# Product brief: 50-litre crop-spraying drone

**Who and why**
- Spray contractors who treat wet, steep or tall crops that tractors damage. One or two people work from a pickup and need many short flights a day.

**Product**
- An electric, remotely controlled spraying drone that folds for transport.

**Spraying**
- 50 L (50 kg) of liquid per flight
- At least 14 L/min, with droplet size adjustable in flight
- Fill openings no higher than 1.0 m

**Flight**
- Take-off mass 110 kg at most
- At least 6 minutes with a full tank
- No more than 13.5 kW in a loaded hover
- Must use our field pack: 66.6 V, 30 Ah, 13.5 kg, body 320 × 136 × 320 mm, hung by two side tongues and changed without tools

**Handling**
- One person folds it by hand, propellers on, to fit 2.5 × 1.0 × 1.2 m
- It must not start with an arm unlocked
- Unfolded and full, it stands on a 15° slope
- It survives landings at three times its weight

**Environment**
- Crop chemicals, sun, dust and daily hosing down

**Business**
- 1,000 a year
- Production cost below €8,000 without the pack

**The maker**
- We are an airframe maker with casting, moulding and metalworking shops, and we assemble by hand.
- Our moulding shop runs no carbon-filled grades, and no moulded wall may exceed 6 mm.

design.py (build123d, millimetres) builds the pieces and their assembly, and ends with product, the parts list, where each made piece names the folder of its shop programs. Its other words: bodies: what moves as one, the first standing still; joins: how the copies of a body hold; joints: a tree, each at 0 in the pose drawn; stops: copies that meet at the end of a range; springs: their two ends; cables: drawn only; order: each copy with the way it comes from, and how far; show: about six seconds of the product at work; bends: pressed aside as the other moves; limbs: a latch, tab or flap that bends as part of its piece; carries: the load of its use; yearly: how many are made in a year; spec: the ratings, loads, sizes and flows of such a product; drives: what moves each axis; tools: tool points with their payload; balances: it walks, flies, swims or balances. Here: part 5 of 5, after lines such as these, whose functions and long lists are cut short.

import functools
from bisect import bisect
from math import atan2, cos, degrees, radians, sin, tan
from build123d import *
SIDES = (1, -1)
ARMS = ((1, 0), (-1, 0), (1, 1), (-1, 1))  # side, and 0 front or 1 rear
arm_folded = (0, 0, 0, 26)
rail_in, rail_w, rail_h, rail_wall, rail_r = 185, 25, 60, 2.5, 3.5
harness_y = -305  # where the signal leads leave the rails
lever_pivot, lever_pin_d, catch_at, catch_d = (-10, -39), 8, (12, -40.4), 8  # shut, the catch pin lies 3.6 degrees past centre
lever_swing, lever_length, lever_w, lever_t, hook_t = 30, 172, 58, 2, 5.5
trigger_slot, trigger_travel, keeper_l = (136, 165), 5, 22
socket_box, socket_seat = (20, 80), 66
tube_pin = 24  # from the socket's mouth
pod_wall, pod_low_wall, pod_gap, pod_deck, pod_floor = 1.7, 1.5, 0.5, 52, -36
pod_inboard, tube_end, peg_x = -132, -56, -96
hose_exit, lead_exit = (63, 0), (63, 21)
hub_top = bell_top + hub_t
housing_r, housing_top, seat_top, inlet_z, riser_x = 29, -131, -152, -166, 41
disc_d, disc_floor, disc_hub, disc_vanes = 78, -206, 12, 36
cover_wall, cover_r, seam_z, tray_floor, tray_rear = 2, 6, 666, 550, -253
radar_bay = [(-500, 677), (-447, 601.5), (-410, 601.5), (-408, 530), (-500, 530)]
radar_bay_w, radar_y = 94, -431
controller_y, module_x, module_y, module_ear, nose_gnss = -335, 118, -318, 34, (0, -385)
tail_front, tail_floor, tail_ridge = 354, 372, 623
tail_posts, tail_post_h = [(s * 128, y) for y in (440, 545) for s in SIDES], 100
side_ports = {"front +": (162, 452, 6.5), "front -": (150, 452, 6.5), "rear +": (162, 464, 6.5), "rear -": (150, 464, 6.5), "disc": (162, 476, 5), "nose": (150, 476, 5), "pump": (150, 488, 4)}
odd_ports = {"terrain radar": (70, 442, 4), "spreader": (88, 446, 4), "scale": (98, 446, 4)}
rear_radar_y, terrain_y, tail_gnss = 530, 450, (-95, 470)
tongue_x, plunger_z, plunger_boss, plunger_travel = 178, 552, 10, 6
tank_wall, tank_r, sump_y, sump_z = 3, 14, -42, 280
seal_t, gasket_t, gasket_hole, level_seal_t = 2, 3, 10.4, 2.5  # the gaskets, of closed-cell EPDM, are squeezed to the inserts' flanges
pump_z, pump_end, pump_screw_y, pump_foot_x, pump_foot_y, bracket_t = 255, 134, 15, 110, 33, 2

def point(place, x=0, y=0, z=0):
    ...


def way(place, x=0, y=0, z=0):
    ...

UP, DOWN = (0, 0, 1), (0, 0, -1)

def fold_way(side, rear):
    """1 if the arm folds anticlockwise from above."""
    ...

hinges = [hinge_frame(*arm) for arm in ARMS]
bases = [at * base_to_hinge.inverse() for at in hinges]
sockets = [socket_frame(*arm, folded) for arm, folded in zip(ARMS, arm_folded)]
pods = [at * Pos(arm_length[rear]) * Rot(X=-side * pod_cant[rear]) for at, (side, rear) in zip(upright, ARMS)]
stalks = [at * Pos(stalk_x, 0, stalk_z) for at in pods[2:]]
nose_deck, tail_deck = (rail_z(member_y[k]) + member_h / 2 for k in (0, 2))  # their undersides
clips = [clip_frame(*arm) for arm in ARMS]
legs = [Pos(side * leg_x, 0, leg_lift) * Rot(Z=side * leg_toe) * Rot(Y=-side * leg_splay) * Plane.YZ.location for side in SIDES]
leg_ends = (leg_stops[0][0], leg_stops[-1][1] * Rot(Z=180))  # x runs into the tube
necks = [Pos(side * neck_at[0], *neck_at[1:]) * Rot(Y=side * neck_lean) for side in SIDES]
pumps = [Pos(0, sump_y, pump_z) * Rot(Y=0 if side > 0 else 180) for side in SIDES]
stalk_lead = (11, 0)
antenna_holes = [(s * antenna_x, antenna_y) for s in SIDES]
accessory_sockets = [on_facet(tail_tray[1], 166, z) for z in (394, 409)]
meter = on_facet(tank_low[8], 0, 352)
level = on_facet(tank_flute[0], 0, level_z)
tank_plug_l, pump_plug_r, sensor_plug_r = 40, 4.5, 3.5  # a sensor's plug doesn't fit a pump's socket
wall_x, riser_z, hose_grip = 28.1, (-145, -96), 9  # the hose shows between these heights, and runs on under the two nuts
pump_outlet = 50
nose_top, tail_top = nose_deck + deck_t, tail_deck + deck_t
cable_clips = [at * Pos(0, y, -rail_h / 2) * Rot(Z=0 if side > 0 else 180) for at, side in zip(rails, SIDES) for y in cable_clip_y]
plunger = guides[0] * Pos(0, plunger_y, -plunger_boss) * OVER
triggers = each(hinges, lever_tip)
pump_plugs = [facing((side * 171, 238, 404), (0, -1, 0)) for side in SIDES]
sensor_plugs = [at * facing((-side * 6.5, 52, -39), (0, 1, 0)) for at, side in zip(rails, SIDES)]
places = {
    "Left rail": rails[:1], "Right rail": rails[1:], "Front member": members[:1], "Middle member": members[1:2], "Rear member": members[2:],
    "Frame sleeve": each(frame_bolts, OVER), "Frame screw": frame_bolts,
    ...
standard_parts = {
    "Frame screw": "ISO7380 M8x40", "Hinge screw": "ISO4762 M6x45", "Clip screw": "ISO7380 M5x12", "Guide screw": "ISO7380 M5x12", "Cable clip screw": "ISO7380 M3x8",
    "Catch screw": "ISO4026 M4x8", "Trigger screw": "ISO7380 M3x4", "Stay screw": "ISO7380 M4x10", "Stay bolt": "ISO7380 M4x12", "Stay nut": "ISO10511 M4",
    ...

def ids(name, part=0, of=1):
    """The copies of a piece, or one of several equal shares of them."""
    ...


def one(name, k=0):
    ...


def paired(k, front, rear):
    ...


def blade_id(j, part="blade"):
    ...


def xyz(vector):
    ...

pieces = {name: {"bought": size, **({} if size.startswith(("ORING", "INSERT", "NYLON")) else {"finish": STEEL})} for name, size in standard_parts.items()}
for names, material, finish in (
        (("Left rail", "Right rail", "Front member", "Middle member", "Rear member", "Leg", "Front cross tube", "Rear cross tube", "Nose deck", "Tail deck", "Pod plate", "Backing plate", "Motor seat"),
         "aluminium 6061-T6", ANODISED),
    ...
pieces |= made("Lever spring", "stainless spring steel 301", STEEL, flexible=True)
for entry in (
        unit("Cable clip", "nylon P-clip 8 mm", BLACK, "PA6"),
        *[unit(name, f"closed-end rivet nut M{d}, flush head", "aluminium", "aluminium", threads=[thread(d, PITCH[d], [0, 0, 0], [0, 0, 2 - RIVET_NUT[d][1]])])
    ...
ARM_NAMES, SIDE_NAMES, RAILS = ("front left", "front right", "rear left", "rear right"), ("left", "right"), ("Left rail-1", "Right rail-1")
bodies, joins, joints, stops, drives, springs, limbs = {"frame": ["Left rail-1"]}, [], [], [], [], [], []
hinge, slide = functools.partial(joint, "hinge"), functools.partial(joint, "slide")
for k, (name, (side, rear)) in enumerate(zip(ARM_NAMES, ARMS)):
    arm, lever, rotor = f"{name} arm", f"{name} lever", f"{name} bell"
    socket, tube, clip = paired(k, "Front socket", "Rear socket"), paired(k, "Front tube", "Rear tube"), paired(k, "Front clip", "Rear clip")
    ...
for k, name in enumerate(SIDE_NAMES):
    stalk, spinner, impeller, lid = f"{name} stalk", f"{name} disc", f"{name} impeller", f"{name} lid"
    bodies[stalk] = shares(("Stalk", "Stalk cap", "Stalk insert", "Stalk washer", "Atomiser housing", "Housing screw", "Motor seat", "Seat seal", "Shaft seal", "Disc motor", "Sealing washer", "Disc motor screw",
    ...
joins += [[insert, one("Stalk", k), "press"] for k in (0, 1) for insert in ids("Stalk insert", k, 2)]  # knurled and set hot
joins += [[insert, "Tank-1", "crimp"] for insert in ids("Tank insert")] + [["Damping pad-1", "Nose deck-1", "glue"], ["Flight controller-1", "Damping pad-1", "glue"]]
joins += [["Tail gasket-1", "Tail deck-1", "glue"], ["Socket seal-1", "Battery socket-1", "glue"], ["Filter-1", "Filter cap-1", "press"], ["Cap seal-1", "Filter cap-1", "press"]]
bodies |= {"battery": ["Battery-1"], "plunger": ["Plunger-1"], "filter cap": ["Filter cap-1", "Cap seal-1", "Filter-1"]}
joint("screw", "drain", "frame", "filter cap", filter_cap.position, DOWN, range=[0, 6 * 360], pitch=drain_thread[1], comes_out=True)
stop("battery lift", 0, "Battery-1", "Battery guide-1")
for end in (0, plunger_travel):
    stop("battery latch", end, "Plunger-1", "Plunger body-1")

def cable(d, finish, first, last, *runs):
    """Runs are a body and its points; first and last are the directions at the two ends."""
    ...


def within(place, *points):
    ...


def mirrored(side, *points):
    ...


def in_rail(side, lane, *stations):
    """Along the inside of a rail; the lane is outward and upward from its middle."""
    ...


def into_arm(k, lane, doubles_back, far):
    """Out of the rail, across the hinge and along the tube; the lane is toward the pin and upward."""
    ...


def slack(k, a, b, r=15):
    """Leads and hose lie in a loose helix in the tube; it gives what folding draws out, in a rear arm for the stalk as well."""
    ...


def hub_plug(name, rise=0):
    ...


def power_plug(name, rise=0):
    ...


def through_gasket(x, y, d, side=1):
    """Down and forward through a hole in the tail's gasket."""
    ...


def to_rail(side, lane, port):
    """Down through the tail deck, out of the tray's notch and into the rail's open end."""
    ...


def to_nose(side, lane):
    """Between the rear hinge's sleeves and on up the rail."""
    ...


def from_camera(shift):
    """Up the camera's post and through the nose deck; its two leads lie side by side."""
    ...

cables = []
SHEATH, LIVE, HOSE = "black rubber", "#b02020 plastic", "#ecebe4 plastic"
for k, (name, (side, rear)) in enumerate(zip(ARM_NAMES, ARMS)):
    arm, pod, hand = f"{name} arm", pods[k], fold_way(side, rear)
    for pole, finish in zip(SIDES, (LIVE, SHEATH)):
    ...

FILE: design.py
for k, (name, side) in enumerate(zip(SIDE_NAMES, SIDES)):
    pod, stalk, hinge_k = pods[k + 2], stalks[k], k + 2
    frame, tube = into_arm(hinge_k, (15, 3), True, [(tube_end - 20, 14, 12), (10, 20, 12), (52, 21, 2), (*lead_exit, pod_floor + 10)])
    cable(5, SHEATH, UP, way(pod, z=-1), ("frame", power_plug(f"{name} disc"), power_plug(f"{name} disc", 24), (side * 135, 508, 532), *to_rail(side, (7.3, -6), "disc"), *in_rail(side, (7.3, -6), 290)), frame, tube)
    plug = places["Disc plug"][k]  # its lead hangs in a loop beside the hose, so that the stalk can fold
    cable(5, SHEATH, way(plug, 1), way(stalk, z=-1), (f"rear {name} arm", point(plug, 11, 0, 14.5), *within(pod, (92, 16, -69), (70, 25, -84), (56, 24, -73), (50, 18, -59), (35, 4, -51))),
          (f"{name} stalk", *within(stalk, (*stalk_lead, 16), (*stalk_lead, 0), (4, 0, -60), (0, 0, seat_top + 42))))
    plug = pump_plugs[k]
    cable(4, SHEATH, UP, way(plug, z=1), ("frame", power_plug(f"{name} pump"), power_plug(f"{name} pump", 24), (side * 135, 522, 526), *through_gasket(*side_ports["pump"], side),
          *mirrored(side, (150, 440, 452), (150, 412, 446), (139, 375, 425), (140, 335, 412), (165, 316, 410)), plug.position, point(plug, z=tank_plug_l / 2)))
    cable(4, SHEATH, way(plug, z=1), way(pumps[k], -1), ("frame", point(plug, z=tank_plug_l / 2), point(plug, z=tank_plug_l),
          *mirrored(side, (164, 172, 410), (135, 150, 418), (84, 134, 390), (74, 80, 346), (72, 24, 281), (70, sump_y + 10, 280), (74, sump_y - 28, 274), (100, sump_y - 38, 248), (138, sump_y - 36, 240),
                    (157, sump_y - 15, 250), (pump_end + 11, sump_y, pump_z), (pump_end, sump_y, pump_z))))
    nipple = within(meter, (side * 16, 46, seal_t + 13), (side * 16, -46, seal_t + 13))
    cable(12, HOSE, (0, 1, 0), way(meter, y=-1), ("frame", (side * pump_outlet, sump_y + 42, pump_z), nipple[0]))
    rise = mirrored(side, (54, 133, 408), (150, 132, 399), (215, 124, 395), (256, 128, 432), (260, 146, 474))
    entry = within(bases[hinge_k], (48, 0, 46), (24, 0, 45))
    arm = within(sockets[hinge_k], (30, 10, 0), (socket_box[1] + socket_seat - tube_pin, 10, -8 * fold_way(side, 1))) + slack(hinge_k, 10, -8 * fold_way(side, 1))
    arm += within(pod, (pod_inboard, 2, 9), (-30, 4, 13), (30, 1, 12), (55, 0, 2), (*hose_exit, -24), (*hose_exit, -42), (62, 0, -60))
    cable(12, HOSE, way(meter, y=-1), way(stalk, z=-1), ("frame", nipple[1], *rise, *entry), (f"rear {name} arm", *arm), (f"{name} stalk", point(stalk, riser_x, 0, riser_z[1] + 57)))
    cable(3, SHEATH, UP, (0, -1, 0), ("frame", (*antenna_holes[k], tray_floor + cover_wall + 9), (side * 140, -378, 590), (side * 158, -392, 612), (side * 150, -380, 640), (-60 + side * 45, -300, 660),
                                      (-module_x + side * 6, -272, 640), (-module_x + side * 6, module_y + 27, nose_top + 11)))
    terminal = point(places["Ring terminal"][k], 0, 10, 12)
    cable(4.5, (LIVE, SHEATH)[k], UP, DOWN, ("frame", terminal, terminal + (-side * 9, 13, 17), power_plug("supply", 22) + (side * 3.6, 0, 0), power_plug("supply") + (side * 3.6, 0, 0)))

# The tank's two sensors: along the clips under the rails and down behind the tank
for side, name, tail, last in ((1, "level", [(155, 132, 440), (120, 110, 385), (108, 50, 305), (96, 0, 286), (90, sump_y, 285), (70, -110, 279), (40, -175, 274), (12, -200, 296), point(level, z=seal_t + 11)], way(level, z=-1)),
                               (-1, "flow", [(-155, 132, 440), (-90, 114, 382), point(meter, -31, -18, 14)], (1, 0, 0))):
    clipped, plug = [point(at, 10, 0, -5.5) for at in cable_clips[3 * (side < 0):][:3]], sensor_plugs[side < 0]
    cable(4, SHEATH, UP, way(plug, z=1), ("frame", hub_plug(name), hub_plug(name, 12), *mirrored(side, (90, -268, 640), (165, -300, 628), (177, -318, 598), (177, -320, 570), (188, -316, 553)), clipped[0],
                                          clipped[1], (clipped[1] + clipped[2]) / 2 - (0, 0, 12), clipped[2], plug.position, point(plug, z=tank_plug_l / 2)))
    cable(4, SHEATH, way(plug, z=1), last, ("frame", point(plug, z=tank_plug_l / 2), point(plug, z=tank_plug_l), (side * 184, 112, 458), *tail))

controller_sockets = [(x, controller_y + 28, nose_top + 14) for x in range(-18, 19, 12)]
receiver_sockets = [(module_x + x, module_y + 25, nose_top + 8) for x in range(-18, 19, 12)]
radio_sockets = [(x - module_x, module_y + 27, nose_top + 11) for x in (-18, 18)]
BACK, FORWARD = (0, 1, 0), (0, -1, 0)
for d, first, last, points in (
        (5, UP, DOWN, [power_plug("trunk"), power_plug("trunk", 16), (100, 550, 538), (138, 515, 536), *to_rail(1, (-7, -6), "nose"), *to_nose(1, (-7.5, -5)),
                       (rail_in + 1, harness_y + 2, 604), (165, -296, 613), (130, -276, 624), (60, -264, 645), hub_plug("trunk", 16), hub_plug("trunk")]),
        *[(4, UP, FORWARD, [hub_plug(name), hub_plug(name, 26) + (0, -6, 0), (socket[0], -286, nose_top + 24), socket])
          for name, socket in zip(("controller drives", "controller sensors"), controller_sockets[1:])],
        *[(3, UP, FORWARD, [hub_plug(name), hub_plug(name, 26) + (0, -6, 0), (x, -286, nose_top + 24), (x, *controller_sockets[0][1:])])
          for name, x in (("supply A", controller_sockets[0][0] + 2), ("supply B", controller_sockets[0][0] - 2))],
        (3, BACK, FORWARD, [controller_sockets[3], (22, -292, 634), (50, -278, 646), (85, -276, 632), receiver_sockets[0]]),
        (3, UP, FORWARD, [hub_plug("radio"), hub_plug("radio", 14), (-80, -274, 632), radio_sockets[1]]),
        (4, UP, DOWN, [hub_plug("radar"), hub_plug("radar", 24), (50, -350, 650), (14, -424, 632), (0, radar_y, radar_bay[1][1])]),
        (3, UP, FORWARD, [*from_camera(1.4), (-75, -335, 645), (-120, -268, 642), radio_sockets[0]]),
        (3, UP, DOWN, [*from_camera(-1.4), (-64, -340, 640), (-48, -308, 648), hub_plug("camera", 14), hub_plug("camera")]),
        (3, BACK, FORWARD, [(nose_gnss[0], nose_gnss[1] + 23, nose_top + tail_post_h + 4), (40, -330, 700), (100, -272, 645), receiver_sockets[1]]),
        (3, (-1, 0, 0), FORWARD, [(tail_gnss[0] - 23, tail_gnss[1], tail_top + tail_post_h + 4), (-142, 490, 560), *to_rail(-1, (-7, -6), "nose"), *to_nose(-1, (-7.5, -5)),
                                  (-rail_in - 1, harness_y + 2, 604), (-165, -296, 613), (-130, -276, 626), (0, -250, 650), (112, -270, 630), receiver_sockets[2]]),
        (4, UP, DOWN, [power_plug("rear radar"), power_plug("rear radar", 14) + (0, 8, 0), (20, 589, 496), (10, 586, 485), (5, 570, 483.5), (0, rear_radar_y + 6, 484), (0, rear_radar_y, tail_deck)]),
        (4, UP, DOWN, [power_plug("terrain radar"), power_plug("terrain radar", 22), (40, 500, 534), *through_gasket(*odd_ports["terrain radar"]), (20, terrain_y, 425), (12, terrain_y, tail_floor + cover_wall + 20)]),
        (3, UP, FORWARD, [power_plug("battery"), power_plug("battery", 26), (0, 470, 535), (0, 400, 497), (0, tail_front + 7, tail_top + 13)]),
        *[(4, UP, way(at, z=1), [power_plug(name), power_plug(name, 30), (30, 500, 540), *through_gasket(*odd_ports[name]), point(at, z=-35), point(at, z=-12)])
          for name, at in zip(("spreader", "scale"), accessory_sockets)]):
    cable(d, SHEATH, first, last, ("frame", *points))


def put(names, along=None, travel=None, **more):
    return [{"put": names.split(", ") if isinstance(names, str) else names, **({"from": xyz(Vector(along).normalized()), "travel": travel} if along else {}), **more}]


def slip(name, which=None, travel=None, along=UP):
    """Copies that go in along an axis of their own; those that share a direction share a step."""
    steps = {}
    for k in range(len(places[name])) if which is None else which:
        steps.setdefault(tuple(round(v, 3) for v in way(places[name][k], *along)), []).append(k)
    size = standard_parts.get(name, "x0").split("x")
    travel = travel or float(size[-1] if len(size) > 1 else 15) + 8
    return [step for ks in steps.values() for step in put([one(name, k) for k in ks], way(places[name][ks[0]], *along), travel)]


def share(name, part, of, **more):
    count = len(places[name]) // of
    return slip(name, range(part * count, (part + 1) * count), **more)


def group(name, steps, along, travel, **more):
    return [{"group": name, "steps": steps}, *put(["@" + name], along, travel, **more)]


def rail_steps(k):
    steps = put(RAILS[k]) + share("Rail nut", k, 2, travel=25) + share("Cable clip nut", k, 2, travel=20) + slip("Rail guard", [k], 15, (0, 1, 0))
    for j in (k, k + 2):
        clip = paired(j, "Front clip", "Rear clip")
        steps += share("Hinge sleeve", j, 4, travel=35, along=DOWN) + slip("Hinge base", [j], 30) + put(one("Backing plate", j), way(bases[j], z=-1), 15) + share("Hinge screw", j, 4)
        steps += slip("Hinge grommet", [j], 20) + put(clip, way(clips[j], 1), 30) + share("Clip screw", j, 4) + slip("Clip liner", [j], 30)
    steps += slip("Battery guide", [k], 20) + share("Guide screw", k, 2)
    return steps + slip("Port grommet", [k], 10) + share("Cable clip", k, 2, travel=20, along=DOWN) + share("Cable clip screw", k, 2)


def motor_steps(k):
    """The shaft is pressed through the upper bearing onto a tube that stands in the empty lower seat; the lower bearing follows, pressed on both its rings."""
    up, down = way(pods[k], z=1), way(pods[k], z=-1)
    rings = [[one("Bearing outer ring", 2 * k + n), one("Bearing inner ring", 2 * k + n)] for n in (1, 0)]
    bell = put(one("Bell cap", k)) + put(one("Magnet ring", k), down, 20) + put(one("Rotor shaft", k), up, 80)
    return (put(one("Stator carrier", k)) + put(rings[0], down, 45) + put(one("Stator", k), up, 40) + group(f"bell {k + 1}", bell, up, 70)
            + put([one("Outer spacer", k), one("Inner spacer", k)], down, 55) + put(rings[1], down, 42) + slip("Shaft washer", [k], 25) + slip("Shaft nut", [k], 25))


def atomiser_steps(k):
    up, down = way(stalks[k], z=1), way(stalks[k], z=-1)
    seat = put(one("Motor seat", k)) + put(one("Shaft seal", k), up, 10) + put([one("Disc motor", k), one("Disc spindle", k)], up, 75)
    seat += share("Sealing washer", k, 2, travel=45) + share("Disc motor screw", k, 2, travel=70)
    return (put(one("Atomiser housing", k)) + put(one("Seat seal", k), up, 30) + group(f"disc drive {k + 1}", seat, up, 95) + group(f"stalk {k + 1}", put(one("Stalk", k)) + share("Stalk insert", k, 2) + slip("Stalk cap", [k], 15), up, 55) + share("Housing screw", k, 2)
            + slip("Inlet grommet", [k], 10) + slip("Elbow", [k], 12, (1, 0, 0)) + put(one("Riser hose", k), up, 20) + put(one("Valve", k), up, 20) + put(one("Disc", k), down, 30) + slip("Disc nut", [k], 15) + share("Stalk washer", k, 2, travel=8))


def arm_steps(k):
    """The bare arm; the harness is drawn through it as it goes on."""
    out = way(sockets[k], 1)
    tube = put(paired(k, "Front tube", "Rear tube")) + put(one("Lock switch", k), -out, 130)
    return (put(paired(k, "Front socket", "Rear socket")) + share("Hinge bush", k, 4, travel=15) + slip("Friction washer", [k], 10) + slip("Catch pin", [k], 65) + slip("Catch screw", [k], 25)
            + group(f"tube {k + 1}", tube, out, 75) + share("Tube pin", k, 4, travel=12))


def lever_steps(k):
    lever = put(one("Lever", k)) + slip("Lever magnet", [k], 10) + slip("Magnet screw", [k]) + put([one("Trigger case", k), one("Trigger", k)], way(triggers[k], z=-1), 12) + slip("Trigger screw", [k])
    swung = {"at": xyz(point(hinges[k], *lever_pivot)), "axis": xyz(way(hinges[k], z=-1)), "angle": lever_swing - 1.5}
    path = [xyz(way(hinges[k] * Rot(Z=-angle), run)) for angle, run in ((lever_swing + 1, 11), (51, 45))]  # its heel slides over the base's bar, and its eyes pass outside the catch pin
    return group(f"lever {k + 1}", lever, None, None, turn=swung, path=path) + slip("Lever pin", [k], 88) + slip("Keeper", [k], 15, (1, 0, 0))


def pod_steps(k):
    rear, up, down = ARMS[k][1], way(pods[k], z=1), way(pods[k], z=-1)
    lamp = put(one("Lamp housing", k)) + group(f"lens {k + 1}", put(one("Lamp lens", k)) + slip("Lamp", [k], 10, DOWN), down, 35)
    top = put(one("Pod top", k)) + slip("Phase grommet", [k], 10) + share("Ring dowel", k, 4, travel=10)
    top += group(f"motor {k + 1}", motor_steps(k), up, 30) + share("Carrier screw", k, 4, travel=55) + group(f"lamp {k + 1}", lamp, up, 25) + share("Lamp screw", k, 4, travel=45)
    low = put(one("Pod bottom", k))
    if rear:
        low += slip("Disc socket", [k % 2], 15) + slip("Disc socket nut", [k % 2], 15) + slip("Hose grommet", [k % 2], 10)
    low += put(one("Speed controller", k), up, 40) + put(one("Pod plate", k), down, 15) + share("Controller screw", k, 4)
    low += put(one("Stalk bracket", k % 2), down, 15) + share("Bracket screw", k % 2, 2, travel=70) if rear else share("Plate screw", k, 2)
    return group(f"pod top {k + 1}", top, up, 40) + group(f"pod bottom {k + 1}", low + slip("Arm plug", [k], 15), down, 40) + share("Pod screw", k, 4, travel=55)


def leg_steps(k):
    steps = put(one("Leg", k))
    for j in (k, k + 2):
        steps += [{"put": [one("Foot", j)], "along": one("Leg", k)}] + slip("Foot screw", [j]) + slip("Foot nut", [j])
    for j in (k, k + 2):
        steps += put(paired(j, "Front leg socket", "Rear leg socket"), way(legs[k] * leg_ends[j // 2], -1), 65) + slip("Leg bolt", [j]) + slip("Leg nut", [j])
    return steps


def tank_steps():
    steps = put("Tank-1") + slip("Tank insert", travel=20)
    for k, at in enumerate(necks):
        lid = put(one("Filler lid", k)) + slip("Seal retainer", [k], 12, DOWN) + put(one("Lid seal", k), way(at, z=-1), 12) + slip("Vent", [k], 20)
        steps += slip("Strainer", [k], 80) + slip("Neck gasket", [k], 10) + slip("Collar", [k], 25) + share("Collar screw", k, 2) + group(f"filler lid {k + 1}", lid, way(at, z=1), 25) + slip("Lid pin", [k], 63, DOWN)
    cap = put("Filter cap-1") + slip("Cap seal", travel=20) + slip("Filter", travel=20)
    steps += put("Sump gasket-1", DOWN, 10) + group("sump", put("Sump-1") + slip("Grommet", travel=12), DOWN, 20) + slip("Sump screw", travel=55) + group("filter", cap, DOWN, 60)
    for k in (0, 1):
        pump = put([one("Pump", k), one("Impeller", k)]) + slip("Pump bracket", [k], 60, (1, 0, 0)) + share("Pump screw", k, 2)
        steps += group(f"pump {k + 1}", pump, (SIDES[k], 0, 0), 20)
    return steps + slip("Flow meter", travel=20) + slip("Level seal", travel=10) + slip("Level switch", travel=25) + slip("Tank screw")


order = rail_steps(0) + put("Front member-1, Middle member-1, Rear member-1", (-1, 0, 0), 30) + group("right side", rail_steps(1), (-1, 0, 0), 30) + slip("Frame sleeve", travel=30, along=DOWN) + slip("Frame screw")
order += put(["Plunger body-1", "Plunger-1"], way(plunger, z=1), 30) + slip("Front buffer", travel=15) + slip("Rear buffer", travel=15)
order += put("Nose deck-1, Tail deck-1", UP, 30) + slip("Deck lock washer", travel=10) + slip("Deck screw") + slip("Deck stay", travel=20, along=DOWN) + slip("Stay screw") + slip("Stay bolt") + slip("Stay nut")
order += slip("Tail gasket", travel=10) + put(["Battery socket-1", *ids("Contact spring")], UP, 20) + slip("Plug screw") + slip("Socket seal", travel=10)
order += put("Radar-2", DOWN, 20) + slip("Radar screw", [2, 3])
for name in ("Board pillar", "Insulator", "Insulator nut", "Busbar", "Tab screw", "Ring terminal", "Insulator screw", "Lug", "Lug screw", "Hub board", "Power board", "Board screw", "Damping pad",
             "Flight controller", "RTK receiver", "Radio", "Module screw", "Lid pillar", "Tray pillar", "Tail pillar", "Belly pillar", "Pillar nut", "Satellite antenna"):
    order += slip(name, travel=25)
camera = put("Camera mount-1") + put("Camera-1", DOWN, 20) + slip("Camera screw")
nose = (put("Nose tray-1") + slip("Antenna socket", travel=15) + slip("Antenna nut", travel=12)
        + put("Radar-1", DOWN, 60) + slip("Radar screw", [0, 1]) + group("camera", camera, DOWN, 20) + slip("Mount screw") + slip("Antenna", travel=15, along=DOWN))
belly = put("Tail tray-1") + slip("Terrain radar", travel=110) + slip("Radar screw", [4, 5]) + slip("Accessory socket", travel=20) + slip("Accessory nut", travel=14)
order += group("nose tray", nose, DOWN, 130) + group("tail tray", belly, DOWN, 110) + slip("Cover screw", [4, 5, 6, 7, 12, 13, 14, 15], 40)
for k in (0, 1):
    order += group(f"leg {k + 1}", leg_steps(k), DOWN, 70)
order += slip("Member sleeve", travel=35, along=DOWN) + slip("Socket screw")
for rear, name in enumerate(("Front cross tube", "Rear cross tube")):
    halves = sorted(range(4 * rear, 4 * rear + 4), key=lambda j: way(places["Tee half"][j], z=1).Z)
    tube = put(one(name)) + share("Tube end", rear, 2, travel=45, along=(-1, 0, 0)) + share("End bolt", rear, 2) + share("End nut", rear, 2)
    order += slip("Tee half", halves[:2], 25) + group(name.lower(), tube, sum((way(places["Tee half"][j], z=1) for j in halves[2:]), Vector()), 40) + slip("Tee half", halves[2:], 25)
    order += share("Tee screw", rear, 2) + share("Tee nut", rear, 2)
order += group("tank", tank_steps(), UP, 580) + slip("Tank strap", travel=15) + slip("Strap screw") + slip("Thumb screw")
order += put(ids("Sensor plug"), DOWN, 20) + put("Tank plug-1", (1, 0, 0), 60) + put("Tank plug-2", (-1, 0, 0), 60)
for k, name in enumerate(ARM_NAMES):
    order += put(one("Lever spring", k), way(bases[k], z=1), 40) + group(f"{name} arm", arm_steps(k), way(sockets[k], 1), 40) + slip("Hinge pin", [k], 85)
    order += slip("Pin washer", [k], 10) + slip("Pin screw", [k]) + lever_steps(k) + pod_steps(k)
for k in (0, 1):
    order += group(f"atomiser {k + 1}", atomiser_steps(k), way(stalks[k], z=-1), 50) + slip("Stalk bolt", [k]) + slip("Stalk wing nut", [k]) + slip("Disc plug", [k], 15)
order += put("Nose lid-1, Tail cover-1", UP, 170) + slip("Cover screw", [0, 1, 2, 3, 8, 9, 10, 11], 40)
for k in range(4):
    up = way(pods[k], z=1)
    order += slip("Hub", [k], 15) + share("Hub screw", k, 4) + share("Blade sleeve", k, 4, travel=10) + slip("Blade washer", [4 * k, 4 * k + 2], 30)
    for j in (2 * k, 2 * k + 1):
        order += group(f"blade {j + 1}", put(blade_id(j, "core")) + put(blade_id(j), up, 30), up, 30)
    order += slip("Blade washer", [4 * k + 1, 4 * k + 3], 10) + share("Blade spring washer", k, 4, travel=10) + slip("Hub plate", [k], 10) + share("Bolt washer", k, 4) + share("Blade bolt", k, 4)
order += put("Battery-1", UP, 330, aside={"Plunger-1": xyz(way(plunger, z=plunger_travel))})

product = {
    "name": "Folding 50-litre spraying quadcopter", "yearly": 1000,
    "pieces": pieces, "bodies": bodies, "joins": joins, "joints": joints, "stops": stops, "springs": springs, "limbs": limbs, "drives": drives, "cables": cables, "order": order,
    "bends": [[spring, "Battery-1"] for spring in ids("Contact spring")],
    "balances": True,
    "tools": [{"on": "Tank-1", "at": [0, -20, 560], "payload_kg": 50}],
    "carries": [{"on": ["Tank-1"], "newtons": 500}],
    "show": [{"move": {"rear right trigger": trigger_travel}, "seconds": 0.15}, {"move": {"rear right latch": lever_swing}, "seconds": 0.3}, {"move": {"rear right fold": -arm_folded[3]}, "seconds": 0.8},
             {"move": {"rear right latch": 0}, "seconds": 0.3}, {"move": {"rear right trigger": 0}, "seconds": 0.15},
             {"move": {f"{name} rotor": 360 for name in ARM_NAMES}, "seconds": 1.4},
             {"move": {**{f"{name} rotor": 1800 for name in ARM_NAMES}, **{f"{name} {drive}": 2160 for name in SIDE_NAMES for drive in ("pump", "atomiser")}}, "seconds": 3, "steady": True}],
    "spec": {"grams": 45000,
             "volts": 66.6, "watts": 13500,
             "loads": [{"on": one("Hub", k), "newtons": 490, "way": xyz(way(pods[k], z=1)), "at": xyz(point(pods[k], z=hub_top))} for k in (0, 2)],  # full thrust
             "flows": [{"of": "water", "bar": 2, "in": xyz(point(at, riser_x, 0, riser_z[1] + 50)), "out": xyz(point(at, 7, 0, disc_floor + 18)), "bore": 3} for at in stalks]},
}
